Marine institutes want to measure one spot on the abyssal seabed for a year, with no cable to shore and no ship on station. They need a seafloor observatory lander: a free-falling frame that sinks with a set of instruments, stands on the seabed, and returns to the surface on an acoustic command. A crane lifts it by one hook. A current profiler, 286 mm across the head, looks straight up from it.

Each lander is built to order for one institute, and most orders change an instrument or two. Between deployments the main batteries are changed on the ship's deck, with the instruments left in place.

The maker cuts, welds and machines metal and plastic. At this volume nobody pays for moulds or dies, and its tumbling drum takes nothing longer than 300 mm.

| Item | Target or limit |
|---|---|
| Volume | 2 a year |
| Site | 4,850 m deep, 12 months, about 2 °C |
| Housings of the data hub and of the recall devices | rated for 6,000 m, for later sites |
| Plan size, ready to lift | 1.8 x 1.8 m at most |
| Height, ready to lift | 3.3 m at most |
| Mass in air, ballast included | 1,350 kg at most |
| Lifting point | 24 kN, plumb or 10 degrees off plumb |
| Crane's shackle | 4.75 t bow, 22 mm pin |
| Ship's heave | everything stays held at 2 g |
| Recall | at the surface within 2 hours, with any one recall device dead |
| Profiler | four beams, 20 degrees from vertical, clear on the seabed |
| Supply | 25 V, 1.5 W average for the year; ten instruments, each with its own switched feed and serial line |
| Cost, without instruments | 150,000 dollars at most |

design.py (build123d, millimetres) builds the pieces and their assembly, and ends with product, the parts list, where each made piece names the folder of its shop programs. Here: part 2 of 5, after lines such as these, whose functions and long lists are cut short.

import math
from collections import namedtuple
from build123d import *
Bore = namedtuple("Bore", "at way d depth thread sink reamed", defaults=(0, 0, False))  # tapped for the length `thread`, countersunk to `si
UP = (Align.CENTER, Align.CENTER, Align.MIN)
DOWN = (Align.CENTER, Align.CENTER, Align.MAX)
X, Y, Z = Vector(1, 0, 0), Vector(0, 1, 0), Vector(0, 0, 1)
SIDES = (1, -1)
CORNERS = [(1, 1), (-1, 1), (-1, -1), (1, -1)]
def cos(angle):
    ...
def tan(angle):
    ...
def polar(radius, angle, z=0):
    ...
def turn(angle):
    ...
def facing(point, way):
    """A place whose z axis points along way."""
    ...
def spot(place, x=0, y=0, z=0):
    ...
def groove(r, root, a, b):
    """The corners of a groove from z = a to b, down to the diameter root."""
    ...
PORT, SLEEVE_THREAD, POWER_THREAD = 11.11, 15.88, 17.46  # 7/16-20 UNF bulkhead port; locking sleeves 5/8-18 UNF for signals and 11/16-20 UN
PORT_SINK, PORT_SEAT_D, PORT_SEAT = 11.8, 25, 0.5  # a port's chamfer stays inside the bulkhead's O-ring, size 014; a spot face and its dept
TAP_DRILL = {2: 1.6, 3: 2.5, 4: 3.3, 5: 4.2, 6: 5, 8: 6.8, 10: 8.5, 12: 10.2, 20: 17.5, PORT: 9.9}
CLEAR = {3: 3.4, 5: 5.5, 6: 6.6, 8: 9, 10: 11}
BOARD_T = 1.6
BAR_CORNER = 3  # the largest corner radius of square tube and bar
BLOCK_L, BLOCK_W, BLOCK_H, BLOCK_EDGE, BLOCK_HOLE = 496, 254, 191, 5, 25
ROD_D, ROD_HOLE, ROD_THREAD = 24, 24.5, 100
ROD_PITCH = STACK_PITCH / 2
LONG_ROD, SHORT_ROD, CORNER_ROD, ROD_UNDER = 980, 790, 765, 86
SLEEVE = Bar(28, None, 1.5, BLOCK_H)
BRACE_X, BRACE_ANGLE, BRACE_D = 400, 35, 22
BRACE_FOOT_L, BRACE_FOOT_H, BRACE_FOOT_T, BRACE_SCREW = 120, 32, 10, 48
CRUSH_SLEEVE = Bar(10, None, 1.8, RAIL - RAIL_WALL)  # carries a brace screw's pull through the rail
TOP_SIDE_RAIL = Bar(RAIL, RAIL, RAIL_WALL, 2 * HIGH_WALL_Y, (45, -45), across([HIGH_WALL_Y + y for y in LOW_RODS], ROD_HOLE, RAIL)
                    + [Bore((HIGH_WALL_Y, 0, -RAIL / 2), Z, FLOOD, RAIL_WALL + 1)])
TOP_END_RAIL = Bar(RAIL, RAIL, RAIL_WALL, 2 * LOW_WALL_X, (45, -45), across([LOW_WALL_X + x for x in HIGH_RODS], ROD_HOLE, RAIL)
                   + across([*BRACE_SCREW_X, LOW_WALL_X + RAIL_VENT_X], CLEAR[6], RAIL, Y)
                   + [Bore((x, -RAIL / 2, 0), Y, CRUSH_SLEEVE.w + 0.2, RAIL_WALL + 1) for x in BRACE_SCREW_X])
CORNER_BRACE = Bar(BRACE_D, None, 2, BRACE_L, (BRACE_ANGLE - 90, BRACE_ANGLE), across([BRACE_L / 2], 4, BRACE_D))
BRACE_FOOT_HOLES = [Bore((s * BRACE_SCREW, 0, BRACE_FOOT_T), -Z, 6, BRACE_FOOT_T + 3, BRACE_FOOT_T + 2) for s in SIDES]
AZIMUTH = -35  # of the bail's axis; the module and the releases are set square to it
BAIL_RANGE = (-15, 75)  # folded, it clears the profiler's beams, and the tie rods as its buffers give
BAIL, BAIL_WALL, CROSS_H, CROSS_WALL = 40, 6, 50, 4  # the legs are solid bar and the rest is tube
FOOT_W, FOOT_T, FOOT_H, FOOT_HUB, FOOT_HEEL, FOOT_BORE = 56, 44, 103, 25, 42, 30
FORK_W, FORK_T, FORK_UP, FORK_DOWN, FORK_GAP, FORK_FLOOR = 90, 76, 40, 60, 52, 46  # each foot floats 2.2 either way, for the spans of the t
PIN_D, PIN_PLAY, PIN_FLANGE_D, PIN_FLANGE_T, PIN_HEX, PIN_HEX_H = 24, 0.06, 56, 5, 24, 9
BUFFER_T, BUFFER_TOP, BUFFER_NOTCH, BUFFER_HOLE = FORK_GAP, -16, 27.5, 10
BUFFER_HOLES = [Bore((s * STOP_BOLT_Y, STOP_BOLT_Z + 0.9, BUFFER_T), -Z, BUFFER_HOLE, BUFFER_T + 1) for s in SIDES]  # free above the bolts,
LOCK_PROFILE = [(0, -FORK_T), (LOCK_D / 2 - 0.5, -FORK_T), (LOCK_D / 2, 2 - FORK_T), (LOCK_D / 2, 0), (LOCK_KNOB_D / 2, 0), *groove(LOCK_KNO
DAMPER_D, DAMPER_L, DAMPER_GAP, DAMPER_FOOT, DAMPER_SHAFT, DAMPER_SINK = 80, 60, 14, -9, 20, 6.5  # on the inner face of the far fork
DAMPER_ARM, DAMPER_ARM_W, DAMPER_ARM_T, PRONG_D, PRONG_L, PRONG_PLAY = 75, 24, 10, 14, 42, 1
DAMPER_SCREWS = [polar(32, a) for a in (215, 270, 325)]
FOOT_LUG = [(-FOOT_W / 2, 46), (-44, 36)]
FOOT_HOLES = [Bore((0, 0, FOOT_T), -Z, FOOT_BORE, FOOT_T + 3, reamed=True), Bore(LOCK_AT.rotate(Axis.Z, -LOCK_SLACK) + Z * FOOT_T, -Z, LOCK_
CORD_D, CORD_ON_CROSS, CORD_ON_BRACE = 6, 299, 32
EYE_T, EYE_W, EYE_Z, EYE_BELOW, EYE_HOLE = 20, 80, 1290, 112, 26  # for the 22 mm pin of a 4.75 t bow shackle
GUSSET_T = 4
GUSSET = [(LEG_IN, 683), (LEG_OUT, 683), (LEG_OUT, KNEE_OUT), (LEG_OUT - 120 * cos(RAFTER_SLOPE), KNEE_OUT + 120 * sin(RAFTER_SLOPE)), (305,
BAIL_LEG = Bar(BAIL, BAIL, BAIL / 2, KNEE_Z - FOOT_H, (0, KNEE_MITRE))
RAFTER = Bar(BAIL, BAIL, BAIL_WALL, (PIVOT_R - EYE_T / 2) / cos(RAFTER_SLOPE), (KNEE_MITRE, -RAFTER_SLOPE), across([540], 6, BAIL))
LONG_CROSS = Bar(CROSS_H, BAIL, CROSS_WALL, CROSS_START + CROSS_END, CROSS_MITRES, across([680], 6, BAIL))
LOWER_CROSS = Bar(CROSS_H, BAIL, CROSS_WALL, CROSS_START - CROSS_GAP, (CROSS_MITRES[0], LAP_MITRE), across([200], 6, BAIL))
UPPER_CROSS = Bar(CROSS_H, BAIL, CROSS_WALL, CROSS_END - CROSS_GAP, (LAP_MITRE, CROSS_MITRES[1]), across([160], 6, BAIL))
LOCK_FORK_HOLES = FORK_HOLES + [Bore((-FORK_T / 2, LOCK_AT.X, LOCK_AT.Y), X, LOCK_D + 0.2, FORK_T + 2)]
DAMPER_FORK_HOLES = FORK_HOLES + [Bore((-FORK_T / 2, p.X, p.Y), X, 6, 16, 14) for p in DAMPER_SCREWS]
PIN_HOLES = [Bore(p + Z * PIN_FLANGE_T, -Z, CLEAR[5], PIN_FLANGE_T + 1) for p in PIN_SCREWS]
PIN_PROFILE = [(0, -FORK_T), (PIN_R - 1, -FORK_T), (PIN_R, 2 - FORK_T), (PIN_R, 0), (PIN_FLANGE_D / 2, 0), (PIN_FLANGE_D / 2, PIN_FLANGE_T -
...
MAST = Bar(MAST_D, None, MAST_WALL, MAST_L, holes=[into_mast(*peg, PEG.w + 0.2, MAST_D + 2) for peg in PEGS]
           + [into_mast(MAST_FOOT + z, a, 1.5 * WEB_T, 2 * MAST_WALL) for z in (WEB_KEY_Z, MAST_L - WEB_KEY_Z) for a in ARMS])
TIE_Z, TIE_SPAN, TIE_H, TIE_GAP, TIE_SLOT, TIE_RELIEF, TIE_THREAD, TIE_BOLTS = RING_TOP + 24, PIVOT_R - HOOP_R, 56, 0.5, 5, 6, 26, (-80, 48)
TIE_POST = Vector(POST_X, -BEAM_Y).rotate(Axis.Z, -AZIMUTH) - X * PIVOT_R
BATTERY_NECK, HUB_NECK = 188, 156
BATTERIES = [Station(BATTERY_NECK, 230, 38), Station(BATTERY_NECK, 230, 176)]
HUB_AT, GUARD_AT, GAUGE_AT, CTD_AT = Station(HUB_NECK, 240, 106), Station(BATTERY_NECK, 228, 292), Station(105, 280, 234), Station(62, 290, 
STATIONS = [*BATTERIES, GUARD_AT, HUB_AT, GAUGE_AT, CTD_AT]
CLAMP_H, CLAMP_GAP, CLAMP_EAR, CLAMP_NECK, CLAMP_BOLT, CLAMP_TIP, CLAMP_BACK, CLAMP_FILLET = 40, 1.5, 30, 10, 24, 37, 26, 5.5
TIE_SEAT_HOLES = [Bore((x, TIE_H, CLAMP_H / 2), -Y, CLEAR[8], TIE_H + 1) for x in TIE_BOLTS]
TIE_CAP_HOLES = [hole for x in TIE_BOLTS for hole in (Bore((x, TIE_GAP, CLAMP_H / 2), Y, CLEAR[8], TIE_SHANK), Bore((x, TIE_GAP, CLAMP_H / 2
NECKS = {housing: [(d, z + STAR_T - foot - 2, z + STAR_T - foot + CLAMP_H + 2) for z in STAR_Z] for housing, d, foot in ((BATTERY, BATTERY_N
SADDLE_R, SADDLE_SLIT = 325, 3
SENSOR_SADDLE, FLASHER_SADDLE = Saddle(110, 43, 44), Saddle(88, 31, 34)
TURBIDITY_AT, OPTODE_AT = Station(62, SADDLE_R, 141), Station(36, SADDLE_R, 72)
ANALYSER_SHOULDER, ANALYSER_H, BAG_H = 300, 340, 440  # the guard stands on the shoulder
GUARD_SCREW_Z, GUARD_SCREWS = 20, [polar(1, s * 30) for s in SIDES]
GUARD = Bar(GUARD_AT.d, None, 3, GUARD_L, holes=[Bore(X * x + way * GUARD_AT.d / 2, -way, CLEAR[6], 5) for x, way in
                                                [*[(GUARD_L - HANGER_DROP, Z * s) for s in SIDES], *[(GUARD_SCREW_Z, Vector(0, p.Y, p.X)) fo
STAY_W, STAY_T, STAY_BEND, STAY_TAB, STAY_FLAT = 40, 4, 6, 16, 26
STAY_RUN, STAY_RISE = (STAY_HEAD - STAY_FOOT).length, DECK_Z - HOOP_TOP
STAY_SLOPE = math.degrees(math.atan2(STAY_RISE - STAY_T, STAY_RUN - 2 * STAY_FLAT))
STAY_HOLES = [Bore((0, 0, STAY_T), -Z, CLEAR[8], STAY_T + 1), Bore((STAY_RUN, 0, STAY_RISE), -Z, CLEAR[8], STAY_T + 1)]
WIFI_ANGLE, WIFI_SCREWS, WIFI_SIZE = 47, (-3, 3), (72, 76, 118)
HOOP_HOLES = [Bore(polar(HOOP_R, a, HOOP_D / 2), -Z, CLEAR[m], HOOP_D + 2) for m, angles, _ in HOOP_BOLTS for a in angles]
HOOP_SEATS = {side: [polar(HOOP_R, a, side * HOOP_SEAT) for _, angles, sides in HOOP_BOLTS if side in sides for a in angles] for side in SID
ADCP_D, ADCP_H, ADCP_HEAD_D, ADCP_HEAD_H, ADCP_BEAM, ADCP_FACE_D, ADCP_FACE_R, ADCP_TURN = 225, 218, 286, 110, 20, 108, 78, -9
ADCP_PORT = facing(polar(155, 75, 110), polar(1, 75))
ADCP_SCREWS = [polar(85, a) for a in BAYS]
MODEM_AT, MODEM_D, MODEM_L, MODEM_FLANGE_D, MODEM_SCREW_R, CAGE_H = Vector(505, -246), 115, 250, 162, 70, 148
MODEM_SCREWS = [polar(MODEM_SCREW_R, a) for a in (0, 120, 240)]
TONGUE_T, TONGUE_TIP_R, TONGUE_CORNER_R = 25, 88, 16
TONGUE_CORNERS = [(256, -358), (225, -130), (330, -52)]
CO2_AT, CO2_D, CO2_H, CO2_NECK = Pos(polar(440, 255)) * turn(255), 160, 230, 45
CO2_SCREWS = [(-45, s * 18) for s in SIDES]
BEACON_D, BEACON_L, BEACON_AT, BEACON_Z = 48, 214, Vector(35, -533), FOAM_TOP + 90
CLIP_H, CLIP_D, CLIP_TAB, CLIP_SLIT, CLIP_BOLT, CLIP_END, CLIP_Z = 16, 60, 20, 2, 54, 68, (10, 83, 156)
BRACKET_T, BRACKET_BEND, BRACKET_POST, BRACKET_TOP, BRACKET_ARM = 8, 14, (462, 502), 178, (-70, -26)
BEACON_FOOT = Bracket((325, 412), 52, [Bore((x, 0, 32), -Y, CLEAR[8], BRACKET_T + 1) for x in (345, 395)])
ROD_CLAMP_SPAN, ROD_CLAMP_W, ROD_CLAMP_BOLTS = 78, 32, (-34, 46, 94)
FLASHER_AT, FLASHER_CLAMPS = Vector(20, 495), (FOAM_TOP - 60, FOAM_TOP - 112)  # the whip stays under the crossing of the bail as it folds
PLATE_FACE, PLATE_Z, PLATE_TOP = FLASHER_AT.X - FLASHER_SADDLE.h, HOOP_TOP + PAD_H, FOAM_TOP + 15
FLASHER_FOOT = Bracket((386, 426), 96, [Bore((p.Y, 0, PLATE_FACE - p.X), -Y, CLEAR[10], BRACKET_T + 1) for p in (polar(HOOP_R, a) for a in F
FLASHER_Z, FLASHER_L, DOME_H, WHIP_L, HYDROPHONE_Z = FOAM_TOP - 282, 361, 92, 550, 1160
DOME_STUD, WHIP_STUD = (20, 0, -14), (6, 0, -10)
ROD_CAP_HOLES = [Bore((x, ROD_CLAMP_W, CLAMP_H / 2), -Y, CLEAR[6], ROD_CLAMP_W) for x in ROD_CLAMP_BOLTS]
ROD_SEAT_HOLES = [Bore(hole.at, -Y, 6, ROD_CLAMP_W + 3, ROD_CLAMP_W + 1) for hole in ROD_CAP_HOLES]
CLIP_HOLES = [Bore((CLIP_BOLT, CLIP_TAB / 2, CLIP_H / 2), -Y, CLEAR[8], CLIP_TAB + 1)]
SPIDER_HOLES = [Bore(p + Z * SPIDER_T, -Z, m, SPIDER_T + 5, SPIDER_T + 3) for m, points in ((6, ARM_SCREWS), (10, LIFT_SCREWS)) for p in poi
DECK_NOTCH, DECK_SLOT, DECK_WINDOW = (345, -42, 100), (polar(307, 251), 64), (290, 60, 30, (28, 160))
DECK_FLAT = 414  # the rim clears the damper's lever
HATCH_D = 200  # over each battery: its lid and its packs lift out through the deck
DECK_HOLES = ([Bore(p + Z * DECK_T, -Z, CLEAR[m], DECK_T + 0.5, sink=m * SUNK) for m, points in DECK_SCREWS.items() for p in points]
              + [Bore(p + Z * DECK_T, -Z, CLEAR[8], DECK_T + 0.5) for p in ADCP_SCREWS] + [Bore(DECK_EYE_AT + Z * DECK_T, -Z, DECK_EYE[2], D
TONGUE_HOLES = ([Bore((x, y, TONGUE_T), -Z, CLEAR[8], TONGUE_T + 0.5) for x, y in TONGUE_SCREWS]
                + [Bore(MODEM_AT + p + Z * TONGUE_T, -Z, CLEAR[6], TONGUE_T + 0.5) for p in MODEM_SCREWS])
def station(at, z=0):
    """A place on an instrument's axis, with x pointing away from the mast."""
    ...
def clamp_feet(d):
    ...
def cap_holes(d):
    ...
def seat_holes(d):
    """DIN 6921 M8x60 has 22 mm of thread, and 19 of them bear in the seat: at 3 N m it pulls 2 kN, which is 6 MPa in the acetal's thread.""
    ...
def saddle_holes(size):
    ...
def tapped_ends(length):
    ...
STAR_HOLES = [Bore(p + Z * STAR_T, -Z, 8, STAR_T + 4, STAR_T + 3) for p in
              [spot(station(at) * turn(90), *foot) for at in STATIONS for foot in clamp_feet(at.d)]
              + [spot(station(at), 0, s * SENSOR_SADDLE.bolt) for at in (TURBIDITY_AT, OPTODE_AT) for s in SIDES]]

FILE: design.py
# ================================================================ features that many pieces share
def spin(profile, mode=Mode.ADD):
    """Revolves an outline of (radius, z) about z."""
    with BuildSketch(Plane.XZ) as section:
        Polygon(*profile, align=None)
    revolve(section.sketch, Axis.Z, mode=mode)


def drill(holes):
    """Drills, reams, taps and countersinks."""
    tools = []
    for hole in holes:
        r, core = hole.d / 2, (TAP_DRILL[hole.d] if hole.thread else hole.d) / 2
        mouth = [(hole.sink / 2, 0), (r, hole.sink / 2 - r)] if hole.sink else [(r, 0)]
        thread = [(r, hole.thread), (core, hole.thread)] if hole.thread else []
        with BuildPart(mode=Mode.PRIVATE) as tool:
            spin([(0, -0.5), (mouth[0][0], -0.5), *mouth, *thread, (core, hole.depth), (0, hole.depth + core / tan(59))])
        tools.append(facing(hole.at, hole.way) * tool.part)
    if tools:
        add(tools, mode=Mode.SUBTRACT)


def hexagon(flats, z, height, mode=Mode.ADD):
    with BuildSketch(Plane.XY.offset(z)) as section:
        RegularPolygon(flats / 2, 6, major_radius=False)
    extrude(section.sketch, height, mode=mode)


def near(shapes, *points):
    """The vertices or edges nearest to the points."""
    return [shapes.sort_by_distance(Vector(point))[0] for point in points]


def sawn(bar):
    """A length of square or round tube or bar, mitred and drilled."""
    with BuildPart() as part:
        with BuildSketch(Plane.YZ.offset(-bar.w)):
            if bar.h:
                RectangleRounded(bar.w, bar.h, min(bar.wall / 2, BAR_CORNER))
                if bar.wall < bar.w / 2:
                    Rectangle(bar.w - 2 * bar.wall, bar.h - 2 * bar.wall, mode=Mode.SUBTRACT)
            else:
                Circle(bar.w / 2)
                if bar.wall < bar.w / 2:
                    Circle(bar.w / 2 - bar.wall, mode=Mode.SUBTRACT)
        extrude(amount=bar.length + 2 * bar.w)
        split(bisect_by=Plane((0, 0, 0), z_dir=polar(1, -bar.mitres[0])), keep=Keep.TOP)
        split(bisect_by=Plane((bar.length, 0, 0), z_dir=polar(1, -bar.mitres[1])), keep=Keep.BOTTOM)
        drill(bar.holes)
    return part.part


def turned(profile, holes=()):
    with BuildPart() as part:
        spin(profile)
        drill(holes)
    return part.part


def stepped(*steps):
    """The outline of a solid of steps, each (diameter, from, to)."""
    return [(0, steps[0][1]), *[(d / 2, z) for d, low, high in steps for z in (low, high)], (0, steps[-1][2])]


def ring(bore, outside, height):
    return [(bore / 2, 0), (outside / 2, 0), (outside / 2, height), (bore / 2, height)]


def bend_section(plane, centre, radius, thickness, width, start):
    """A quarter bend of sheet about centre, from the angle start on."""
    with BuildSketch(plane) as section:
        with Locations(centre):
            Circle(radius + thickness)
            Circle(radius, mode=Mode.SUBTRACT)
            Rectangle(2 * (radius + thickness), 2 * (radius + thickness), rotation=start, align=(Align.MIN, Align.MIN), mode=Mode.INTERSECT)
    extrude(section.sketch, width)


# ================================================================ foam walls and top frame
def make_foam_block():
    with BuildPart() as part:
        Box(BLOCK_L, BLOCK_W, BLOCK_H, align=UP)
        fillet(part.edges(), BLOCK_EDGE)
        with GridLocations(ROD_PITCH, 0, 2, 1):
            Hole(BLOCK_HOLE / 2)
    return part.part


def tie_rod(length):
    """Pultruded glass-fibre stud, threaded M24 at both ends."""
    r = ROD_D / 2
    return turned([(0, 0), (r - 2, 0), (r, 2), (r, length - 2), (r - 2, length), (0, length)])


def make_long_rod():
    return tie_rod(LONG_ROD)


def make_short_rod():
    return tie_rod(SHORT_ROD)


def make_corner_rod():
    return tie_rod(CORNER_ROD)


def make_sleeve():
    """Holds a low wall down against its buoyancy, in place of a fourth tier."""
    return sawn(SLEEVE)


def make_top_side_rail():
    return sawn(TOP_SIDE_RAIL)


def make_top_end_rail():
    return sawn(TOP_END_RAIL)


def make_corner_brace():
    return sawn(CORNER_BRACE)


def make_crush_sleeve():
    return sawn(CRUSH_SLEEVE)


def make_brace_foot():
    with BuildPart() as part:
        with BuildSketch():
            RectangleRounded(BRACE_FOOT_L, BRACE_FOOT_H, 4)
        extrude(amount=BRACE_FOOT_T)
        drill(BRACE_FOOT_HOLES)
    return part.part


# ================================================================ bail
def fork(holes):
    """The pivot's axis is x."""
    with BuildPart() as part:
        with Locations((0, 0, -FORK_DOWN)):
            Box(FORK_T, FORK_W, FORK_UP + FORK_DOWN, align=UP)
        with Locations((0, 0, -FORK_FLOOR)):
            Box(FORK_GAP, FORK_W, FORK_UP + FORK_FLOOR, align=UP, mode=Mode.SUBTRACT)
        drill(holes)
    return part.part


def make_fork():
    return fork(DAMPER_FORK_HOLES)


def make_lock_fork():
    return fork(LOCK_FORK_HOLES)


def make_bail_foot():
    """Its two heels land flat on the fork's buffer at the ends of the swing."""
    back, front = (lambda reach, angle=angle: Vector(reach, BUFFER_TOP).rotate(Axis.Z, angle) for angle in BAIL_RANGE)
    root, flank = math.sqrt(FOOT_HUB ** 2 - BUFFER_TOP ** 2), (FOOT_W / 2 - front(0).X) / cos(BAIL_RANGE[1])
    with BuildPart() as part:
        with BuildSketch() as outline:
            Circle(FOOT_HUB)
            Polygon(front(0), front(flank), (FOOT_W / 2, FOOT_H), (-FOOT_W / 2, FOOT_H), *FOOT_LUG, back(-FOOT_HEEL), back(0), align=None)
            fillet(near(outline.vertices(), front(root), back(-root), FOOT_LUG[0]), CLAMP_FILLET)
        extrude(amount=FOOT_T)
        drill(FOOT_HOLES)
    return part.part


def make_buffer():
    """Polyurethane of 55 Shore D on the floor of a fork: the bail's stop at both ends of its swing."""
    with BuildPart() as part:
        with BuildSketch():
            with Locations((0, -FORK_FLOOR)):
                Rectangle(FORK_W, FORK_FLOOR + BUFFER_TOP, align=(Align.CENTER, Align.MIN))
            Circle(BUFFER_NOTCH, mode=Mode.SUBTRACT)
        extrude(amount=BUFFER_T)
        drill(BUFFER_HOLES)
    return part.part


def make_lock_pin():
    """Holds the bail upright on deck, and is pulled by its lanyard before the crane is hooked on. Left in, it shears at 225 N m, with 21 MPa in the leg."""
    return turned(LOCK_PROFILE)


def make_damper():
    """Lets the bail sink at 30 degrees a second at most, which is 0.7 m/s at the eye. Its relief valves open when the crane snatches the bail upright.
    It is unscrewed to lift the module out."""
    with BuildPart() as part:
        with BuildSketch():
            Circle(DAMPER_D / 2)
            Circle(DAMPER_SHAFT, mode=Mode.SUBTRACT)
            with Locations((0, DAMPER_FOOT)):
                Rectangle(DAMPER_D, DAMPER_D, align=(Align.CENTER, Align.MIN), mode=Mode.SUBTRACT)
        extrude(amount=DAMPER_GAP)
        with Locations((0, 0, DAMPER_GAP)):
            Cylinder(DAMPER_D / 2, DAMPER_L - DAMPER_GAP, align=UP)
            Cylinder(DAMPER_SHAFT / 2 + 0.05, DAMPER_SHAFT, align=UP, mode=Mode.SUBTRACT)
        with Locations(*[p + Z * DAMPER_L for p in DAMPER_SCREWS]):
            CounterBoreHole(CLEAR[6] / 2, 5.5, DAMPER_SINK)
    return part.part


def make_damper_lever():
    """Its two prongs, sleeved in acetal, straddle the bail's foot."""
    span, under_arm = FOOT_W + 2 * PRONG_PLAY + PRONG_D, (DAMPER_GAP - DAMPER_ARM_T) / 2
    with BuildPart() as part:
        with BuildSketch(Plane.XY.offset(under_arm)):
            Circle(DAMPER_ARM_W / 2 + 4)
            Rectangle(DAMPER_ARM_W, DAMPER_ARM, align=(Align.CENTER, Align.MIN))
            with Locations((0, DAMPER_ARM)):
                SlotCenterToCenter(span, DAMPER_ARM_W)
        extrude(amount=DAMPER_ARM_T)
        with Locations((0, 0, under_arm)):
            Cylinder(DAMPER_SHAFT / 2, DAMPER_GAP + DAMPER_SHAFT - 2 * under_arm, align=UP)
            with Locations(*[(s * span / 2, DAMPER_ARM) for s in SIDES]):
                Cylinder(PRONG_D / 2, PRONG_L, align=DOWN)
    return part.part


def make_bail_cord():
    """Shock cord from the bail's knee to a corner brace. Its 24 N m at the back stop beat the bail's weight in water (15 N m), so the bail always folds on the seabed."""
    with BuildPart() as part:
        with BuildSketch(Plane(CORD_HITCH * YZ)):
            RectangleRounded(CROSS_H + 2 * CORD_D, BAIL + 2 * CORD_D, CROSS_WALL / 2 + CORD_D)
            RectangleRounded(CROSS_H, BAIL, CROSS_WALL / 2, mode=Mode.SUBTRACT)
        extrude(amount=CORD_D, both=True)
        with Locations(CORD_EYE * Rot(0, 90, 0)):
            Torus((BRACE_D + CORD_D) / 2, CORD_D / 2)
        with Locations(*CORD_ENDS):
            Sphere(CORD_D)
        with Locations(facing(CORD_ENDS[0], CORD_ENDS[1] - CORD_ENDS[0])):
            Cylinder(CORD_D / 2, (CORD_ENDS[1] - CORD_ENDS[0]).length, align=UP)
    return part.part


def make_pivot_pin():
    with BuildPart() as part:
        spin(PIN_PROFILE)
        hexagon(PIN_HEX, PIN_FLANGE_T, PIN_HEX_H)
        drill(PIN_HOLES)
    return part.part


def make_pivot_bush():
    return turned(BUSH_PROFILE)


def make_bail_leg():
    """Both ends are bevelled by hand for welds through the whole section"""
    return sawn(BAIL_LEG)


def make_rafter():
    return sawn(RAFTER)


def make_long_cross():
    return sawn(LONG_CROSS)


def make_lower_cross():
    return sawn(LOWER_CROSS)


def make_upper_cross():
    return sawn(UPPER_CROSS)


def make_gusset():
    with BuildPart() as part:
        with BuildSketch() as outline:
            Polygon(*GUSSET, align=None)
            fillet(outline.vertices(), 3)
        extrude(amount=GUSSET_T)
    return part.part


def make_lifting_eye():
    with BuildPart() as part:
        with BuildSketch() as outline:
            Circle(EYE_W / 2)
            Rectangle(EYE_W, EYE_BELOW, align=(Align.CENTER, Align.MAX))
            fillet(outline.vertices().group_by(Axis.Y)[0], 8)
            Circle(EYE_HOLE / 2, mode=Mode.SUBTRACT)
        extrude(amount=EYE_T)
    return part.part


# ================================================================ lower frame and ballast
def make_leg():
    return sawn(LEG)


def make_side_rail():
    return sawn(SIDE_RAIL)


def make_end_rail():
    return sawn(END_RAIL)


def make_beam():
    return sawn(BEAM)


def make_cross_beam():
    """Carries the module's mast."""
    return sawn(CROSS_BEAM)


def make_frame_sleeve():
    return sawn(FRAME_SLEEVE)


def make_outrigger():
    return sawn(OUTRIGGER)


def make_long_shelf():
    return sawn(LONG_SHELF)


def make_short_shelf():
    return sawn(SHORT_SHELF)


def make_post():
    return sawn(POST)


def make_post_tie():
    return sawn(POST_TIE)


def make_knee_brace():
    return sawn(KNEE_BRACE)


def make_foot_pad():
    with BuildPart() as part:
        with BuildSketch():
            RectangleRounded(FOOT_PAD, FOOT_PAD, 12)
            Circle(SHOE_SPIGOT / 2 + 0.2, mode=Mode.SUBTRACT)
        extrude(amount=FOOT_PAD_T)
        drill(FOOT_PAD_HOLES)
    return part.part


def make_foot_shoe():
    """Isolates the aluminium from the steel ballast, and sits over a locator's cone."""
    return turned(SHOE_PROFILE, SHOE_HOLES)

def release_openings():
    """The window for the clevis and the four screw holes."""
    start, end, width = RELEASE_WINDOW
    with BuildSketch() as openings:
        with Locations(((start + end) / 2, 0)):
            RectangleRounded(end - start, width, 6)
        with Locations(*RELEASE_SCREWS):
            Circle(CLEAR[8] / 2)
    return openings.sketch


def make_release_plate():
    """Spans from a beam to the end rail; its origin is on the release's axis."""
    centre = polar(RELEASE_R, AZIMUTH + 90)
    with BuildPart() as part:
        with BuildSketch():
            with Locations((0, (BEAM_Y + LEG_Y) / 2 - centre.Y)):
                Rectangle(RELEASE_PLATE_W, LEG_Y - BEAM_Y - TUBE)
            add(release_openings(), rotation=AZIMUTH, mode=Mode.SUBTRACT)
        extrude(amount=RELEASE_PLATE_T)
    return part.part


def make_release_pad():
    """Isolates the titanium from the aluminium."""
    with BuildPart() as part:
        with BuildSketch():
            Circle(RELEASE_PAD_D / 2)
            add(release_openings(), mode=Mode.SUBTRACT)
        extrude(amount=RELEASE_PAD_T)
    return part.part


def ballast_outline():
    """The vents steady the descent, and give the hooks and the bar room to fall."""
    with BuildSketch() as outline:
        RectangleRounded(BALLAST_L, BALLAST_W, 60)
        with Locations(*BALLAST_VENTS):
            Circle(BALLAST_VENT / 2, mode=Mode.SUBTRACT)
    return outline.sketch


def make_ballast():
    """Its cut edges are chamfered on both sides, for hands, slings and paint."""
    with BuildPart() as part:
        extrude(ballast_outline(), BALLAST_T)
        chamfer(part.edges().filter_by(Plane.XY), BALLAST_EDGE)
        drill(BALLAST_HOLES)
    return part.part


def make_locator():
    return turned(LOCATOR_PROFILE)


def make_ballast_bar():
    """Its shoes lie on both hooks; when either opens, it tips about 18 degrees, more than acetal grips at, and slides off the other."""
    half = [(40, BAR_H / 2), (BAR_END - BAR_NECK, BAR_END_H / 2), (BAR_END, BAR_END_H / 2)]
    upper = [(-x, y) for x, y in half[::-1]] + half
    with BuildPart() as part:
        with BuildSketch():
            Polygon(*[(x, -y) for x, y in upper], *upper[::-1], align=None)
        extrude(amount=BAR_T)
        drill(BAR_HOLES)
    return part.part


def make_bar_shoe():
    """Isolates the steel bar from a titanium hook and its cheeks; its origin is under the bar's end."""
    with BuildPart() as part:
        Box(BAR_SHOE_W, BAR_SHOE_L, BAR_SHOE_H, align=(Align.CENTER, Align.MAX, Align.MIN))
        with Locations((0, 0, BAR_SHOE_T)):
            Box(BAR_T + BAR_SHOE_PLAY, BAR_SHOE_L, BAR_SHOE_H, align=(Align.CENTER, Align.MAX, Align.MIN), mode=Mode.SUBTRACT)
        drill(BAR_SHOE_HOLES)
    return part.part


def link_plate(length, width, thickness, bore):
    with BuildPart() as part:
        with BuildSketch():
            RectangleRounded(length, width, 3)
            Circle(bore / 2, mode=Mode.SUBTRACT)
        extrude(amount=thickness)
    return part.part


def make_stirrup_floor():
    """The spring stands on it, and it slides on the stop sleeve."""
    return link_plate(LINK_GRIP + 2 * STIRRUP_LEDGE, STIRRUP_W + 2 * STIRRUP_LEDGE, STIRRUP_FLOOR_T, STOP_SLEEVE.w + 1)


def make_stirrup_cheek():
    """Hangs from the bar's pin, which is its origin. The crosshead runs in its window, whose ends are the link's stops."""
    foot, low, high = SPRING_Z - BAR_Z, CROSSHEAD_Z - LINK_RANGE[1] - BAR_Z, CROSSHEAD_Z + CROSSHEAD_T - LINK_RANGE[0] - BAR_Z
    right = [(STIRRUP_W / 2, foot), (STIRRUP_W / 2, -BAR_H / 2), (LINK_PIN, STIRRUP_NOSE)]
    with BuildPart() as part:
        with BuildSketch() as outline:
            Polygon(*right, *[(-x, y) for x, y in right[::-1]], align=None)
            fillet(outline.vertices().group_by(Axis.Y)[-1], 15)
            with Locations((0, low)):
                Rectangle(CROSSHEAD_W + 1, high - low, align=(Align.CENTER, Align.MIN), mode=Mode.SUBTRACT)
        extrude(amount=STIRRUP_CHEEK_T)
        drill(STIRRUP_CHEEK_HOLES)
    return part.part


def make_crosshead():
    """The link's screw draws it down onto the spring, as far as the stop sleeve."""
    return link_plate(CROSSHEAD_L, CROSSHEAD_W, CROSSHEAD_T, LINK_D + 0.5)


def make_stop_sleeve():
    return sawn(STOP_SLEEVE)


def make_link_spacer():
    """Two keep the bar in the middle of its pin."""
    return sawn(LINK_SPACER)


def make_link_spring():
    """Holds the ballast against the feet with 1.3 times its weight; its bulge is left out"""
    return turned(ring(SPRING_BORE, SPRING_D, SPRING_FITTED))


def make_anode():
    with BuildPart() as part:
        with BuildSketch():
            SlotOverall(120, 46)
        extrude(amount=24)
        fillet(part.edges().group_by(Axis.Z)[-1], 8)
        Hole(CLEAR[10] / 2)
    return part.part


def make_trim_weight():
    """Zinc, on the leg away from the housings and the folded bail, so that the lander rises level."""
    return turned(ring(CLEAR[10], TRIM_D, TRIM_T))


# ================================================================ module frame
def make_mast():
    return sawn(MAST)


def make_mast_peg():
    return sawn(PEG)


def mast_opening():
    """A plate's bore, with the notches for its peg, and four nibs that are filed to the tube and centre it for welding."""
    with BuildSketch() as opening:
        Circle(MAST_FIT / 2)
        Rectangle(PEG.length + 2, PEG.w + 0.4)
        with PolarLocations(MAST_D / 2 + NIB_PLAY + NIB_R, 4, start_angle=45):
            Circle(NIB_R, mode=Mode.SUBTRACT)
    return opening.sketch


def make_spoke_plate():
    """Ties the mast to the upper hoop, which the posts steady."""
    with BuildPart() as part:
        with BuildSketch():
            Circle(SPIDER_HUB)
            for angle in SPOKES:
                with Locations(turn(angle) * Pos(SPOKE_END / 2, 0)):
                    RectangleRounded(SPOKE_END, SPOKE_W, 12)
            add(mast_opening(), mode=Mode.SUBTRACT)
        extrude(amount=SPIDER_T)
        drill(SPOKE_HOLES)
    return part.part


def tie_half(side, holes):
    """Half of the clamp that ties an upright to a post, whose axis is z. The upright's seat is a slot, for the span between the posts."""
    start, end = TIE_BOLTS[0] - 12, TIE_BOLTS[1] + 12
    post = Pos(TIE_POST.X, side * TIE_POST.Y) * turn(-side * AZIMUTH)
    *_, mouth, root = sorted((spot(post, a * (TUBE / 2 - 2), b * (TUBE / 2 - 2)) for a, b in CORNERS), key=lambda corner: corner.Y)
    with BuildPart() as part:
        with BuildSketch():
            with Locations((start, TIE_GAP)):
                Rectangle(end - start, TIE_H - TIE_GAP, align=Align.MIN)
            with Locations(post):
                Rectangle(TUBE, TUBE, mode=Mode.SUBTRACT)
            with Locations(mouth, root):
                Circle(TIE_RELIEF, mode=Mode.SUBTRACT)
            with Locations(mouth):  # this relief runs out square to the parting
                Rectangle(2 * TIE_RELIEF, TIE_RELIEF, align=(Align.CENTER, Align.MAX), mode=Mode.SUBTRACT)
            with Locations((-TIE_SPAN, 0)):
                SlotCenterToCenter(TIE_SLOT, UPRIGHT_D, mode=Mode.SUBTRACT)
        extrude(amount=CLAMP_H)
        drill(holes)
    return part.part


def make_tie_seat():
    return tie_half(1, TIE_SEAT_HOLES)


def make_tie_cap():
    return tie_half(-1, TIE_CAP_HOLES)


def spider_outline(reach):
    """The flanges of three radial arms."""
    with BuildSketch() as outline:
        Circle(SPIDER_HUB)
        with PolarLocations(reach / 2, len(ARMS)):
            RectangleRounded(reach, SPIDER_W, 12)
        Circle(MAST_HOLE / 2, mode=Mode.SUBTRACT)
        with PolarLocations(WEB_TAB_R, len(ARMS)):
            Rectangle(WEB_TAB + 0.4, WEB_T + 0.4, mode=Mode.SUBTRACT)
    return outline.sketch


def make_lower_spider():
    with BuildPart() as part:
        extrude(spider_outline(SPIDER_END), SPIDER_T)
        with PolarLocations(HOOP_R, len(ARMS)):
            Hole(CLEAR[8] / 2)
    return part.part


def make_upper_spider():
    """Short enough for the hoops to pass over it."""
    with BuildPart() as part:
        extrude(spider_outline(WEB_END + 4), SPIDER_T)
        drill(SPIDER_HOLES)
    return part.part


def make_arm_web():
    root = MAST.w / 2
    with BuildPart() as part:
        with BuildSketch():
            Polygon((root, 0), (WEB_END, 0), (WEB_END, WEB_TIP), (root + 40, WEB_ROOT), (root, WEB_ROOT), align=None)
            with Locations((root, WEB_KEY_Z)):
                Rectangle(2 * MAST_WALL, WEB_T)
            with Locations((WEB_TAB_R, 0)):
                Rectangle(WEB_TAB, SPIDER_T - 2, align=(Align.CENTER, Align.MAX))
            with Locations(*[(x, 22) for x in range(80, 280, 45)]):
                Circle(CLEAR[8] / 2, mode=Mode.SUBTRACT)
        extrude(amount=WEB_T)
    return part.part


def make_star_plate():
    """Carries the inner half of every clamp."""
    with BuildPart() as part:
        with BuildSketch():
            Circle(STAR_HUB)
            for at in STATIONS:
                foot = clamp_feet(at.d)[1]
                Rectangle(at.radius - foot.Y + 16, 2 * foot.X + 32, rotation=at.angle, align=(Align.MIN, Align.CENTER))
            for at in (TURBIDITY_AT, OPTODE_AT):
                Rectangle(at.radius, 44, rotation=at.angle, align=(Align.MIN, Align.CENTER))
                with Locations(station(at)):
                    RectangleRounded(CLAMP_H + 4, SENSOR_SADDLE.w + 8, 8)
            for at in STATIONS:
                with Locations(station(at)):
                    Circle(at.d / 2 + 5, mode=Mode.SUBTRACT)
            add(mast_opening(), mode=Mode.SUBTRACT)
        extrude(amount=STAR_T)
        drill(STAR_HOLES)
    return part.part


def make_hoop():
    """Rolled from round bar; the butt weld that closes it is left as a gap"""
    with BuildPart() as part:
        with BuildSketch(Plane((0, 0, 0), x_dir=polar(1, HOOP_SEAM), z_dir=polar(1, HOOP_SEAM - 90))):
            with Locations((HOOP_R, 0)):
                Circle(HOOP_D / 2)
        revolve(axis=Axis.Z, revolution_arc=HOOP_ARC)
        for side, align in zip(SIDES, (UP, DOWN)):
            with Locations(*HOOP_SEATS[side]):
                Cylinder(HOOP_SEAT_D / 2, HOOP_SEAT, align=align, mode=Mode.SUBTRACT)
        drill(HOOP_HOLES)
    return part.part


def make_upright():
    return turned(stepped((UPRIGHT_D, 0, UPRIGHT_L)), tapped_ends(UPRIGHT_L))


def make_pillar():
    return turned(stepped((UPRIGHT_D, 0, PILLAR_L)), tapped_ends(PILLAR_L))


def make_module_pad():
    """A hoop lies in its cove."""
    with BuildPart() as part:
        spin(ring(CLEAR[10], PAD_D, PAD_H + PAD_COVE))
        with Locations(Pos(-HOOP_R, 0, PAD_H + HOOP_D / 2) * turn(180)):
            Torus(HOOP_R, HOOP_D / 2, mode=Mode.SUBTRACT)
    return part.part


def make_mast_pad():
    """Takes the module's weight from the mast; the mast floods through its bore."""
    return turned(MAST_PAD_PROFILE)


def make_stay():
    """A raked strap from the upper hoop to the deck."""
    shift = STAY_T / 2 * tan(STAY_SLOPE / 2)
    low, high, end = STAY_FLAT, STAY_RUN - STAY_FLAT, STAY_RUN + STAY_TAB
    outer, inner = [(low + shift, 0), (high - shift, STAY_RISE)], [(low - shift, STAY_T), (high + shift, STAY_RISE - STAY_T)]
    with BuildPart() as part:
        with BuildSketch(Plane.XZ) as section:
            Polygon((-STAY_TAB, 0), outer[0], inner[1], (end, STAY_RISE - STAY_T), (end, STAY_RISE), outer[1], inner[0], (-STAY_TAB, STAY_T), align=None)
            fillet(near(section.vertices(), *inner), STAY_BEND)
            fillet(near(section.vertices(), *outer), STAY_BEND + STAY_T)
        extrude(amount=STAY_W / 2, both=True)
        drill(STAY_HOLES)
    return part.part


def make_deck():
    depth, left, right = DECK_NOTCH
    radius, width, sweep, starts = DECK_WINDOW
    with BuildPart() as part:
        with BuildSketch() as outline:
            Circle(DECK_D / 2)
            with PolarLocations(0, 2):
                with Locations((depth + 100, (left + right) / 2)):
                    RectangleRounded(200, right - left, 30, mode=Mode.SUBTRACT)
            with Locations((-DECK_FLAT, 0)):
                Rectangle(DECK_D, DECK_D, align=(Align.MAX, Align.MIN), mode=Mode.SUBTRACT)
            with Locations(*map(station, BATTERIES)):
                Circle(HATCH_D / 2, mode=Mode.SUBTRACT)
            with Locations(station(GUARD_AT)):
                Circle(GUARD_AT.d / 2 + 2, mode=Mode.SUBTRACT)
            with Locations(DECK_SLOT[0]):
                Circle(DECK_SLOT[1] / 2, mode=Mode.SUBTRACT)
            for start in starts:
                with BuildLine(mode=Mode.PRIVATE) as middle:
                    CenterArc((0, 0), radius, start, sweep)
                SlotArc(middle.wire(), width, mode=Mode.SUBTRACT)
        extrude(amount=DECK_T)
        drill(DECK_HOLES)
    return part.part


def make_modem_plate():
    with BuildPart() as part:
        with BuildSketch() as outline:
            corners = [*map(Vector, TONGUE_CORNERS[::-1])]
            rim = [(p, TONGUE_CORNER_R) for p in corners] + [(MODEM_AT, TONGUE_TIP_R)]
            flanks = []
            for (a, ra), (b, rb) in zip(rim, rim[1:] + rim[:1]):
                out = (b - a).normalized().rotate(Axis.Z, -math.degrees(math.acos((ra - rb) / (b - a).length)))
                flanks += [a + out * ra, b + out * rb]
                with Locations(a):
                    Circle(ra)
            Polygon(*flanks, align=None)
            with Locations(MODEM_AT):
                Circle(MODEM_D / 2 + 0.5, mode=Mode.SUBTRACT)
        extrude(amount=TONGUE_T)
        drill(TONGUE_HOLES)
    return part.part


def clamp_half(d, holes):
    """Half of an octagonal clamp; a cap is drawn toward its seat across a gap."""
    r = d / 2
    back, ear = r + CLAMP_BACK, CLAMP_GAP + CLAMP_EAR
    right = [(r + CLAMP_TIP, CLAMP_GAP), (r + CLAMP_TIP, ear), (r + CLAMP_NECK, ear), (r + CLAMP_NECK, back / cos(45) - r - CLAMP_NECK), (back * tan(22.5), back)]
    with BuildPart() as part:
        with BuildSketch() as outline:
            Polygon(*right, *[(-x, y) for x, y in right[::-1]], align=None)
            fillet(near(outline.vertices(), *[(s * (r + CLAMP_NECK), ear) for s in SIDES]), CLAMP_FILLET)
            Circle(r, mode=Mode.SUBTRACT)
        extrude(amount=CLAMP_H)
        drill(holes(d))
    return part.part


def make_battery_seat():
    return clamp_half(BATTERY_NECK, seat_holes)


def make_battery_cap():
    return clamp_half(BATTERY_NECK, cap_holes)


def make_hub_seat():
    return clamp_half(HUB_NECK, seat_holes)


def make_hub_cap():
    return clamp_half(HUB_NECK, cap_holes)


def make_gauge_seat():
    return clamp_half(GAUGE_AT.d, seat_holes)


def make_gauge_cap():
    return clamp_half(GAUGE_AT.d, cap_holes)


def make_ctd_seat():
    return clamp_half(CTD_AT.d, seat_holes)


def make_ctd_cap():
    return clamp_half(CTD_AT.d, cap_holes)


def saddle_outline(d, size):
    with BuildSketch() as outline:
        RectangleRounded(size.w, 2 * size.h, 3)
        Circle(d / 2, mode=Mode.SUBTRACT)
    return outline.sketch


def saddle(d, size):
    """A slit block; one of the two screws that hold it draws the slit shut."""
    with BuildPart() as part:
        extrude(saddle_outline(d, size), CLAMP_H)
        Box(size.w, SADDLE_SLIT, CLAMP_H, align=(Align.MIN, Align.CENTER, Align.MIN), mode=Mode.SUBTRACT)
        drill(saddle_holes(size))
    return part.part


def make_turbidity_saddle():
    return saddle(TURBIDITY_AT.d, SENSOR_SADDLE)


def make_optode_saddle():
    return saddle(OPTODE_AT.d, SENSOR_SADDLE)


def make_flasher_saddle():
    return saddle(BEACON_D, FLASHER_SADDLE)


def rod_clamp_half(holes):
    """Half of a clamp that holds a 48 mm instrument beside an upright."""
    start, end = ROD_CLAMP_BOLTS[0] - 10, ROD_CLAMP_BOLTS[-1] + 10
    with BuildPart() as part:
        with BuildSketch():
            with Locations((start, CLAMP_GAP)):
                Rectangle(end - start, ROD_CLAMP_W - CLAMP_GAP, align=Align.MIN)
            Circle(BEACON_D / 2, mode=Mode.SUBTRACT)
            with Locations((ROD_CLAMP_SPAN, 0)):
                Circle(UPRIGHT_D / 2, mode=Mode.SUBTRACT)
        extrude(amount=CLAMP_H)
        drill(holes)
    return part.part


def make_rod_seat():
    return rod_clamp_half(ROD_SEAT_HOLES)


def make_rod_cap():
    return rod_clamp_half(ROD_CAP_HOLES)


def clip_outline():
    with BuildSketch() as outline:
        Circle(CLIP_D / 2)
        Rectangle(CLIP_END, CLIP_TAB, align=(Align.MIN, Align.CENTER))
        fillet(near(outline.vertices(), *[(CLIP_D / 2, s * CLIP_TAB / 2) for s in SIDES]), CLAMP_FILLET)
        Circle(BEACON_D / 2, mode=Mode.SUBTRACT)
    return outline.sketch


def make_beacon_clip():
    with BuildPart() as part:
        extrude(clip_outline(), CLIP_H)
        Box(CLIP_END, CLIP_SLIT, CLIP_H, align=(Align.MIN, Align.CENTER, Align.MIN), mode=Mode.SUBTRACT)
        drill(CLIP_HOLES)
    return part.part


def beacon_outline(top):
    """The bracket's upright face, with its flange's tab reaching to y = top."""
    (inner, outer), (low, high), (start, end) = BRACKET_POST, BRACKET_ARM, BEACON_FOOT.flange
    with BuildSketch() as outline:
        Polygon((start, high - 8), (inner, low), (outer, low), (outer, BRACKET_TOP), (inner, BRACKET_TOP), (inner, high), (end, high), (end, top), (start, top), align=None)
        fillet(near(outline.vertices(), (start, high - 8), (outer, low), (outer, BRACKET_TOP), (inner, BRACKET_TOP), (inner, high)), 5)
        with Locations(*[(-BEACON_AT.Y - CLIP_BOLT, BEACON_Z - DECK_Z + z) for z in CLIP_Z]):
            Circle(CLEAR[8] / 2, mode=Mode.SUBTRACT)
    return outline.sketch


def flasher_outline(top):
    """As the beacon's, with y downward."""
    (start, end), (inner, outer) = FLASHER_FOOT.flange, (FLASHER_AT.Y - s * (FLASHER_SADDLE.w / 2 + 3) for s in SIDES)
    head, knee = PLATE_Z - PLATE_TOP, PLATE_Z - FLASHER_CLAMPS[1] + CLAMP_H / 2
    corners = [(start, knee), (inner, head + 50), (inner, head), (outer, head), (outer, knee), (end, -34)]
    with BuildSketch() as outline:
        Polygon((start, top), *corners, (end, top), align=None)
        fillet(near(outline.vertices(), *corners), 5)
        with Locations(*[(FLASHER_AT.Y + s * FLASHER_SADDLE.bolt, PLATE_Z - z) for z in FLASHER_CLAMPS for s in SIDES]):
            Circle(CLEAR[8] / 2, mode=Mode.SUBTRACT)
    return outline.sketch


def bracket(outline, foot):
    (start, end), reach = foot.flange, BRACKET_BEND + BRACKET_T
    with BuildPart() as part:
        extrude(outline(-reach), BRACKET_T)
        bend_section(Plane.YZ.offset(start), (-reach, reach), BRACKET_BEND, BRACKET_T, end - start, -90)
        with Locations((start, -BRACKET_T, reach)):
            Box(end - start, BRACKET_T, foot.leg - reach, align=Align.MIN)
        drill(foot.holes)
    return part.part


def make_beacon_bracket():
    return bracket(beacon_outline, BEACON_FOOT)


def make_flasher_bracket():
    return bracket(flasher_outline, FLASHER_FOOT)


def make_reagent_guard():
    return sawn(GUARD)


# ================================================================ pressure housings
# Hub and releases are rated to 6,000 m: their tubes, bases and lids are annealed Ti-6Al-4V (grade 5). The flooded titanium pieces are grade 2.
# The batteries' housings, for the lander's 4,850 m, are 7075-T6. It is hard anodised all over, seal lands and threads too, and no titanium touches it:
# its fittings are anodised aluminium and its screws PEEK, but for one greased stainless screw in the base, which bonds the tube to that cap's zinc.
# Only this screw's seat and thread, and the thread for the zinc on each cap, are chased bare.
def housing_tube(housing):
    r = housing.outer / 2
    end = tube_mouth(housing)[::-1] + [(r - 0.5, 0), (r, 0.5)] + (band_groove(housing) if housing == RELEASE else [])
    necks = [corner for neck in NECKS.get(housing, ()) for corner in groove(r, *neck)]
    return turned(end + necks + [(a, housing.length - b) for a, b in end[::-1]], [] if housing == RELEASE else tube_holes(housing))


def make_battery_tube():
    return housing_tube(BATTERY)


def make_battery_base():
    return turned(cap_profile(BATTERY), BATTERY_BASE_HOLES)


def make_battery_lid():
    return turned(cap_profile(BATTERY_LID), lid_holes(BATTERY_LID))


def make_pack_foot():
    """Locked on the pack rod. Foot, packs, plate and eye nut are one cartridge, which unscrews from the base and lifts out by its eye."""
    return turned(stepped((PACK_FOOT_D, 0, PACK_FOOT_T)), PACK_FOOT_HOLES)


def make_pack_plate():
    """Presses the packs down, and passes their leads."""
    with BuildPart() as part:
        with BuildSketch():
            Circle(BATTERY.bore / 2 - 2)
            Circle(CLEAR[8] / 2, mode=Mode.SUBTRACT)
            with PolarLocations(BATTERY.bore / 2 - 6, 2):
                SlotOverall(56, 24, mode=Mode.SUBTRACT)
        extrude(amount=DISC_T)
    return part.part


def make_hub_tube():
    return housing_tube(HUB)


def make_hub_lid():
    return turned(cap_profile(HUB), lid_holes(HUB))


def make_hub_base():
    """The lower cap, with a hollow six-sided stub for twelve connectors, each on a spot face."""
    with BuildPart() as part:
        spin(cap_profile(HUB))
        hexagon(STUB_FLATS, -HUB.flange - STUB_L, STUB_L)
        with Locations((0, 0, SPIGOT)):
            Cylinder(STUB_BORE / 2, SPIGOT + HUB.flange + STUB_L - STUB_FLOOR, align=DOWN, mode=Mode.SUBTRACT)
        with Locations(*STUB_PORTS):
            Cylinder(PORT_SEAT_D / 2, 2 * PORT_SEAT, align=UP, mode=Mode.SUBTRACT)
        drill(HUB_BASE_HOLES + STUB_HOLES)
    return part.part


def chassis_outline(start, end):
    """The web of the hub's chassis from y = start to y = end."""
    width, depth = CHASSIS_NOTCH
    with BuildSketch() as outline:
        with Locations((0, start)):
            Rectangle(CHASSIS_W, end - start, align=(Align.CENTER, Align.MIN))
        RectangleRounded(width, 2 * depth, 8, mode=Mode.SUBTRACT)
        with Locations(*[(x, middle + y) for middle in CARD_Y for x, y in CARD_HOLES]):
            Circle(CLEAR[3] / 2, mode=Mode.SUBTRACT)
        with Locations((0, sum(CARD_Y) / 2)):
            SlotOverall(70, 20, mode=Mode.SUBTRACT)
    return outline.sketch

def make_hub_chassis():
    reach = 2 * CHASSIS_T
    with BuildPart() as part:
        extrude(chassis_outline(reach, CHASSIS_L - reach), CHASSIS_T)
        for y, start, face in ((reach, 180, 0), (CHASSIS_L - reach, -90, CHASSIS_L - CHASSIS_T)):
            bend_section(Plane.YZ.offset(-CHASSIS_W / 2), (y, reach), CHASSIS_T, CHASSIS_T, CHASSIS_W, start)
            with Locations((-CHASSIS_W / 2, face, reach)):
                Box(CHASSIS_W, CHASSIS_T, CHASSIS_TAB - reach, align=Align.MIN)
        Box(CHASSIS_NOTCH[0], 4 * reach, CHASSIS_TAB, align=UP, mode=Mode.SUBTRACT)
        drill(CHASSIS_HOLES)
    return part.part


def make_chassis_disc():
    """Centres the top of the chassis in the tube."""
    with BuildPart() as part:
        with BuildSketch():
            Circle(HUB.bore / 2 - 1.5)
            with Locations(*CHASSIS_FEET):
                Circle(CLEAR[5] / 2, mode=Mode.SUBTRACT)
            with Locations(DISC_WAY[:2]):
                Circle(DISC_WAY[2] / 2, mode=Mode.SUBTRACT)
        extrude(amount=DISC_T)
    return part.part


def card():
    with BuildPart() as part:
        with BuildSketch():
            RectangleRounded(CARD_W, CARD_L, 3)
            with Locations(*CARD_HOLES):
                Circle(1.6, mode=Mode.SUBTRACT)
        extrude(amount=BOARD_T)
    return part.part


def make_controller_board():
    return card()


def make_port_board():
    return card()


# ================================================================ acoustic release
def make_release_tube():
    return housing_tube(RELEASE)


def make_release_lid():
    return turned(cap_profile(RELEASE), RELEASE_LID_HOLES)


def cheek_slots():
    with BuildSketch(Plane.XY.offset(-RELEASE.flange)) as slots:
        with Locations(*[((CHEEK_BACK + CHEEK_FRONT) / 2, s * (CHEEK_GAP + CHEEK_T) / 2) for s in SIDES]):
            SlotCenterToCenter(CHEEK_FRONT - CHEEK_BACK, CHEEK_T + 0.2)
    return slots.sketch


def make_release_base():
    with BuildPart() as part:
        spin(cap_profile(RELEASE))
        extrude(cheek_slots(), CHEEK_ROOT, mode=Mode.SUBTRACT)
        with Locations((SHAFT_X, 0, -RELEASE.flange)):
            Cylinder(SHAFT_BUSH_D / 2, SHAFT_BUSH_L, align=UP, mode=Mode.SUBTRACT)
        with Locations(SHAFT_BORE.at):
            Cone(SHAFT_BORE.d / 2, SHAFT_BORE.d / 2 + LEAD_IN, LEAD_IN / tan(LEAD_ANGLE), align=DOWN, mode=Mode.SUBTRACT)
        drill([SHAFT_BORE, *RELEASE_BASE_HOLES])
    return part.part


def band_channel():
    """The channel of a split clamp, as (radius, z)."""
    upper = [(r, BAND_RIM + (RELEASE.outer / 2 - r) * tan(BAND_TAPER)) for r in (BAND_CHANNEL, BAND_IN - 1)]
    return [(r, -z) for r, z in upper[::-1]] + upper


def make_split_clamp():
    with BuildPart() as part:
        with BuildSketch(Plane.XY.offset(-BAND_H / 2)) as outline:
            Circle(BAND_R)
            Rectangle(2 * BAND_LUG, 2 * (BAND_GAP + BAND_EAR))
            with Locations((0, BAND_GAP)):
                Rectangle(2 * BAND_LUG, BAND_R, align=(Align.CENTER, Align.MIN), mode=Mode.INTERSECT)
            fillet(near(outline.vertices(), *[(s * BAND_R, BAND_GAP + BAND_EAR) for s in SIDES]), CLAMP_FILLET)
            Circle(BAND_IN, mode=Mode.SUBTRACT)
        extrude(amount=BAND_H)
        spin(band_channel(), Mode.SUBTRACT)
        drill(BAND_HOLES)
    return part.part


def make_cheek():
    with BuildPart() as part:
        with BuildSketch() as outline:
            Polygon(*CHEEK, align=None)
            fillet(near(outline.vertices(), *CHEEK[1:-1]), 10)
            with Locations(CHEEK_STAY_AT):
                Circle(CHEEK_STAY_END / 2 + 0.15, mode=Mode.SUBTRACT)
        extrude(amount=CHEEK_T)
        drill(CHEEK_HOLES)
    return part.part


def make_cheek_stay():
    """Its shoulders keep the gap between the cheeks as they are welded."""
    return turned(stepped((CHEEK_STAY_END, -CHEEK_STAY_REACH, 0), (CHEEK_STAY_D, 0, CHEEK_GAP), (CHEEK_STAY_END, CHEEK_GAP, CHEEK_GAP + CHEEK_STAY_REACH)))


def make_lever_bush():
    return turned(LEVER_BUSH_PROFILE)


def make_hook():
    """A pelican hook: the bar lies on its finger, and the latch holds its long tail. Wide open, its dimple takes the detent."""
    throat, heel = BAR_SHOE_W / 2 + 5, HOOK_PIN + polar(HEEL_R, HEEL_ANGLE)
    with BuildPart() as part:
        with BuildSketch() as outline:
            with Locations(HOOK_PIN):
                Circle(LEVER_BOSS)
            Polygon(HOOK_PIN, heel, (26, -162), (CATCH_X, -138), (CATCH_X, CATCH_TOP), (CATCH_X - 12, CATCH_TOP), (throat, -100), (throat, HOOK_SEAT), (HOOK_PIN.X, HOOK_SEAT), align=None)
            fillet(near(outline.vertices(), (throat, HOOK_SEAT), HOOK_PIN + polar(LEVER_BOSS, HEEL_ANGLE), (HOOK_PIN.X + LEVER_BOSS, HOOK_SEAT)), 3.2)
            fillet(near(outline.vertices(), (26, -162), (CATCH_X, -138), (throat, -100)), 20)
            with Locations(HOOK_PIN):
                Circle(LEVER_BUSH_D / 2, mode=Mode.SUBTRACT)
        extrude(amount=LEVER_T)
        drill(HOOK_HOLES)
    return part.part


def latch_slot():
    """The fork's slot, seen from above; half of it lies beyond the tip."""
    with BuildSketch(Plane.XZ) as slot:
        with Locations((LATCH_TIP, LEVER_T / 2)):
            SlotOverall(2 * (LATCH_SLOT_END - LATCH_TIP), LATCH_SLOT)
    return slot.sketch


def make_latch():
    """Its forked arm lies on the shaft's T, and its nose holds the hook, which throws it off at any friction under 1.6."""
    top, under, back, nose = LATCH_PIN.Y + LATCH_ARM / 2, LATCH_PIN.Y - LATCH_ARM / 2, CATCH_X + 12, CATCH_TOP - CATCH_LAP
    with BuildPart() as part:
        with BuildSketch() as outline:
            Polygon((LATCH_TIP, under), (LATCH_PIN.X - 22, under), (LATCH_PIN.X - 10, under - 3), (CATCH_X, under - 3), (CATCH_X, nose), (back - 4, nose), (back, under), (back - 8, top + 3),
                    (LATCH_PIN.X - 10, top + 3), (LATCH_PIN.X - 22, top), (LATCH_TIP, top), align=None)
            fillet(near(outline.vertices(), (CATCH_X, under - 3), (LATCH_PIN.X - 22, under), (LATCH_PIN.X - 22, top)), 3.2)
            with Locations(LATCH_PIN):
                Circle(LEVER_BUSH_D / 2, mode=Mode.SUBTRACT)
        extrude(amount=LEVER_T)
        extrude(latch_slot(), -nose, mode=Mode.SUBTRACT)
    return part.part


def make_clevis_pin():
    return turned(CLEVIS_PIN_PROFILE)


def key(top, width, mode=Mode.ADD):
    """A parallel key on the +x side, round at its lower end."""
    with BuildSketch(Plane.YZ.offset(KEY_FLOOR)) as outline:
        with Locations((0, top - KEY_L + KEY_W / 2)):
            Circle(width / 2)
            Rectangle(width, KEY_L - KEY_W / 2, align=(Align.CENTER, Align.MIN))
    extrude(outline.sketch, KEY_W, mode=mode)


def make_key():
    with BuildPart() as part:
        key(SHAFT_TOP, KEY_W - 0.02)
    return part.part


def make_release_shaft():
    with BuildPart() as part:
        spin(SHAFT_PROFILE)
        key(SHAFT_TOP, KEY_W, Mode.SUBTRACT)
        drill(SHAFT_HOLES)
    return part.part


def make_shaft_bush():
    return turned(SHAFT_BUSH_PROFILE)


def make_bearing_cover():
    return turned(COVER_PROFILE, COVER_HOLES)


def lobe_outline():
    flank = math.degrees(math.acos(CAM_HUB_D / CAM_D))
    with BuildSketch(Plane.XY.offset(CAM_H)) as outline:
        with BuildLine():
            crest = CenterArc((0, 0), CAM_D / 2, LOBE_START, LOBE_ARC)
            hub = CenterArc((0, 0), CAM_HUB_D / 2, LOBE_START + LOBE_ARC + flank, 360 - LOBE_ARC - 2 * flank)
            Line(crest @ 1, hub @ 0)
            Line(hub @ 1, crest @ 0)
        make_face()
    return outline.sketch


def make_cam():
    """Keyed to the gearmotor and the shaft. Its lobe holds the "locked" switch in up to 23 degrees, and the "open" one from 83; the T is clear from 75."""
    with BuildPart() as part:
        Cylinder(CAM_D / 2, CAM_H - LOBE_H, align=UP)
        extrude(lobe_outline(), -LOBE_H)
        Hole(SHAFT_END_D / 2)
        Box(KEY_ROOF, KEY_W, CAM_H, align=(Align.MIN, Align.CENTER, Align.MIN), mode=Mode.SUBTRACT)
        drill(CAM_HOLES)
    return part.part


def shelf_outline():
    with BuildSketch() as outline:
        Circle(SHELF_D / 2)
        with Locations(*CHASSIS_RODS):
            Circle(CLEAR[5] / 2, mode=Mode.SUBTRACT)
        with Locations(SHELF_WAY[0]):
            Circle(SHELF_WAY[1] / 2, mode=Mode.SUBTRACT)
    return outline.sketch


def make_shelf():
    """One carries the gearmotor and switches; two more hold the pack."""
    with BuildPart() as part:
        extrude(shelf_outline(), SHELF_T)
        with Locations((SHAFT_X, 0, 0)):
            Hole(MOTOR_BOSS / 2 + 0.1)
        drill(SHELF_HOLES)
    return part.part


def make_spacer():
    return sawn(SPACER)


def make_release_board():
    with BuildPart() as part:
        extrude(shelf_outline(), BOARD_T)
    return part.part


# ================================================================ bought units, to their outside sizes
def socket(x=0, y=0, z=0, way=Z):
    """The tapped port of a bought instrument."""
    return Bore((x, y, z), way, PORT, 16, 14)


WIFI_HOLES = [polar(HOOP_R, a) - X * HOOP_R for a in WIFI_SCREWS]
WIFI_PORT, CO2_PORT = -29, -57
PROFILER_HOLES = [Bore(p, Z, 8, 20, 17) for p in ADCP_SCREWS] + [socket(*ADCP_PORT.position, ADCP_PORT.position - spot(ADCP_PORT, z=1))]
MODEM_HEAD_HOLES = [Bore(p, Z, 6, 16, 13) for p in MODEM_SCREWS]
WIFI_TAPS = [socket(WIFI_PORT)] + [Bore(p, Z, 6, 16, 13) for p in WIFI_HOLES]
CO2_HOLES = [socket(CO2_PORT, 0, -CO2_NECK - CO2_H)] + [Bore((x, y, 0), -Z, 8, 20, 17) for x, y in CO2_SCREWS]
FLASHER_HOLES, DOME_HOLES = ([Bore((0, 0, top), -Z, d, 6 - tip, 4 - tip)] for top, (d, _, tip) in ((FLASHER_L, DOME_STUD), (DOME_H, WHIP_STUD)))
ANALYSER_SPIGOT_D = GUARD.w - 2 * GUARD.wall - 1
ANALYSER_HOLES = [socket()] + [Bore(way * ANALYSER_SPIGOT_D / 2 + Z * (ANALYSER_SHOULDER + GUARD_SCREW_Z), -way, 6, 18, 15) for way in GUARD_SCREWS]
GEARMOTOR_HOLES = [Bore(p, Z, 3, 8, 6.5) for p in MOTOR_SCREWS]


def make_profiler():
    with BuildPart() as part:
        spin(stepped((ADCP_D + 6, 0, 22), (ADCP_D, 22, ADCP_H - 18), (ADCP_D + 6, ADCP_H - 18, ADCP_H)))
        with Locations(ADCP_PORT):
            Cylinder(17, 50, align=DOWN)
        drill(PROFILER_HOLES)
    return part.part


BEAM_AT = [turn(a) * Pos(ADCP_FACE_R, 0, ADCP_HEAD_H - 15) * Rot(0, ADCP_BEAM, 0) for a in range(0, 360, 90)]
HEAD_BOLT_AT = [facing(polar(ADCP_HEAD_D / 2 - 4, a, 44), polar(1, a)) for a in range(34, 360, 90)]


def make_profiler_head():
    r = ADCP_HEAD_D / 2
    with BuildPart() as part:
        spin([(0, 0), (ADCP_D / 2 + 12, 0), (r, 18), (r, ADCP_HEAD_H), (0, ADCP_HEAD_H)])
        for at in BEAM_AT:
            split(bisect_by=Plane(at), keep=Keep.BOTTOM)
        with Locations(*BEAM_AT):
            Cylinder(ADCP_FACE_D / 2, 3, align=DOWN, mode=Mode.SUBTRACT)
        with Locations(*HEAD_BOLT_AT):
            Cylinder(13, 10, align=UP, mode=Mode.SUBTRACT)
        with PolarLocations(ADCP_D / 2 + 10, 4, start_angle=55):
            Cylinder(6.5, 44)
    return part.part


def make_beam_rim():
    return turned(ring(ADCP_FACE_D - 7, ADCP_FACE_D, 3))


def make_beam_face():
    return turned(stepped((ADCP_FACE_D - 7, 0, 3)))


def make_head_anode():
    with BuildPart() as part:
        Cylinder(12, 4, align=UP)
        hexagon(8, 1, 3, Mode.SUBTRACT)
    return part.part


def make_modem():
    return turned(stepped((MODEM_D, -MODEM_L, 0)), [socket(z=-MODEM_L)])


def make_modem_head():
    """The transducer in its guard cage."""
    with BuildPart() as part:
        r = MODEM_FLANGE_D / 2
        spin([(0, 0), (r, 0), (r, 22), (r - 6, 30), (58, 30), (58, 106), (52, 112), (0, 112)])
        with PolarLocations(MODEM_SCREW_R, 6, start_angle=38):
            Cylinder(6, CAGE_H + 6, align=UP)
        spin([(r, CAGE_H - 9 + z) for r, z in ring(2 * MODEM_SCREW_R - 14, 2 * MODEM_SCREW_R + 14, 9)])
        drill(MODEM_HEAD_HOLES)
    return part.part


def make_satellite_beacon():
    pod = Vector(-34, 24, 0)
    with BuildPart() as part:
        spin(stepped((BEACON_D, 0, BEACON_L), (25, BEACON_L, BEACON_L + 73)))
        fillet(part.edges().group_by(Axis.Z)[-1], 11)
        with Locations(pod * 0.85 + Z * (BEACON_L - 46)):
            Cylinder(16, 26, align=UP)
            with Locations((0, 0, 26)):
                Cone(16, 5, 24, align=UP)
            with Locations(Pos(0, 0, 44) * Rot(6, 0, 0)):
                Cylinder(3, 165, align=UP)
        drill([socket()])
    return part.part


def make_flasher():
    return turned(stepped((BEACON_D, 0, FLASHER_L)), FLASHER_HOLES)


def make_flasher_dome():
    with BuildPart() as part:
        spin(stepped((DOME_STUD[0], DOME_STUD[2], 0), (BEACON_D - 2, 0, DOME_H)))
        fillet(part.edges().group_by(Axis.Z)[-1], 18)
        drill(DOME_HOLES)
    return part.part
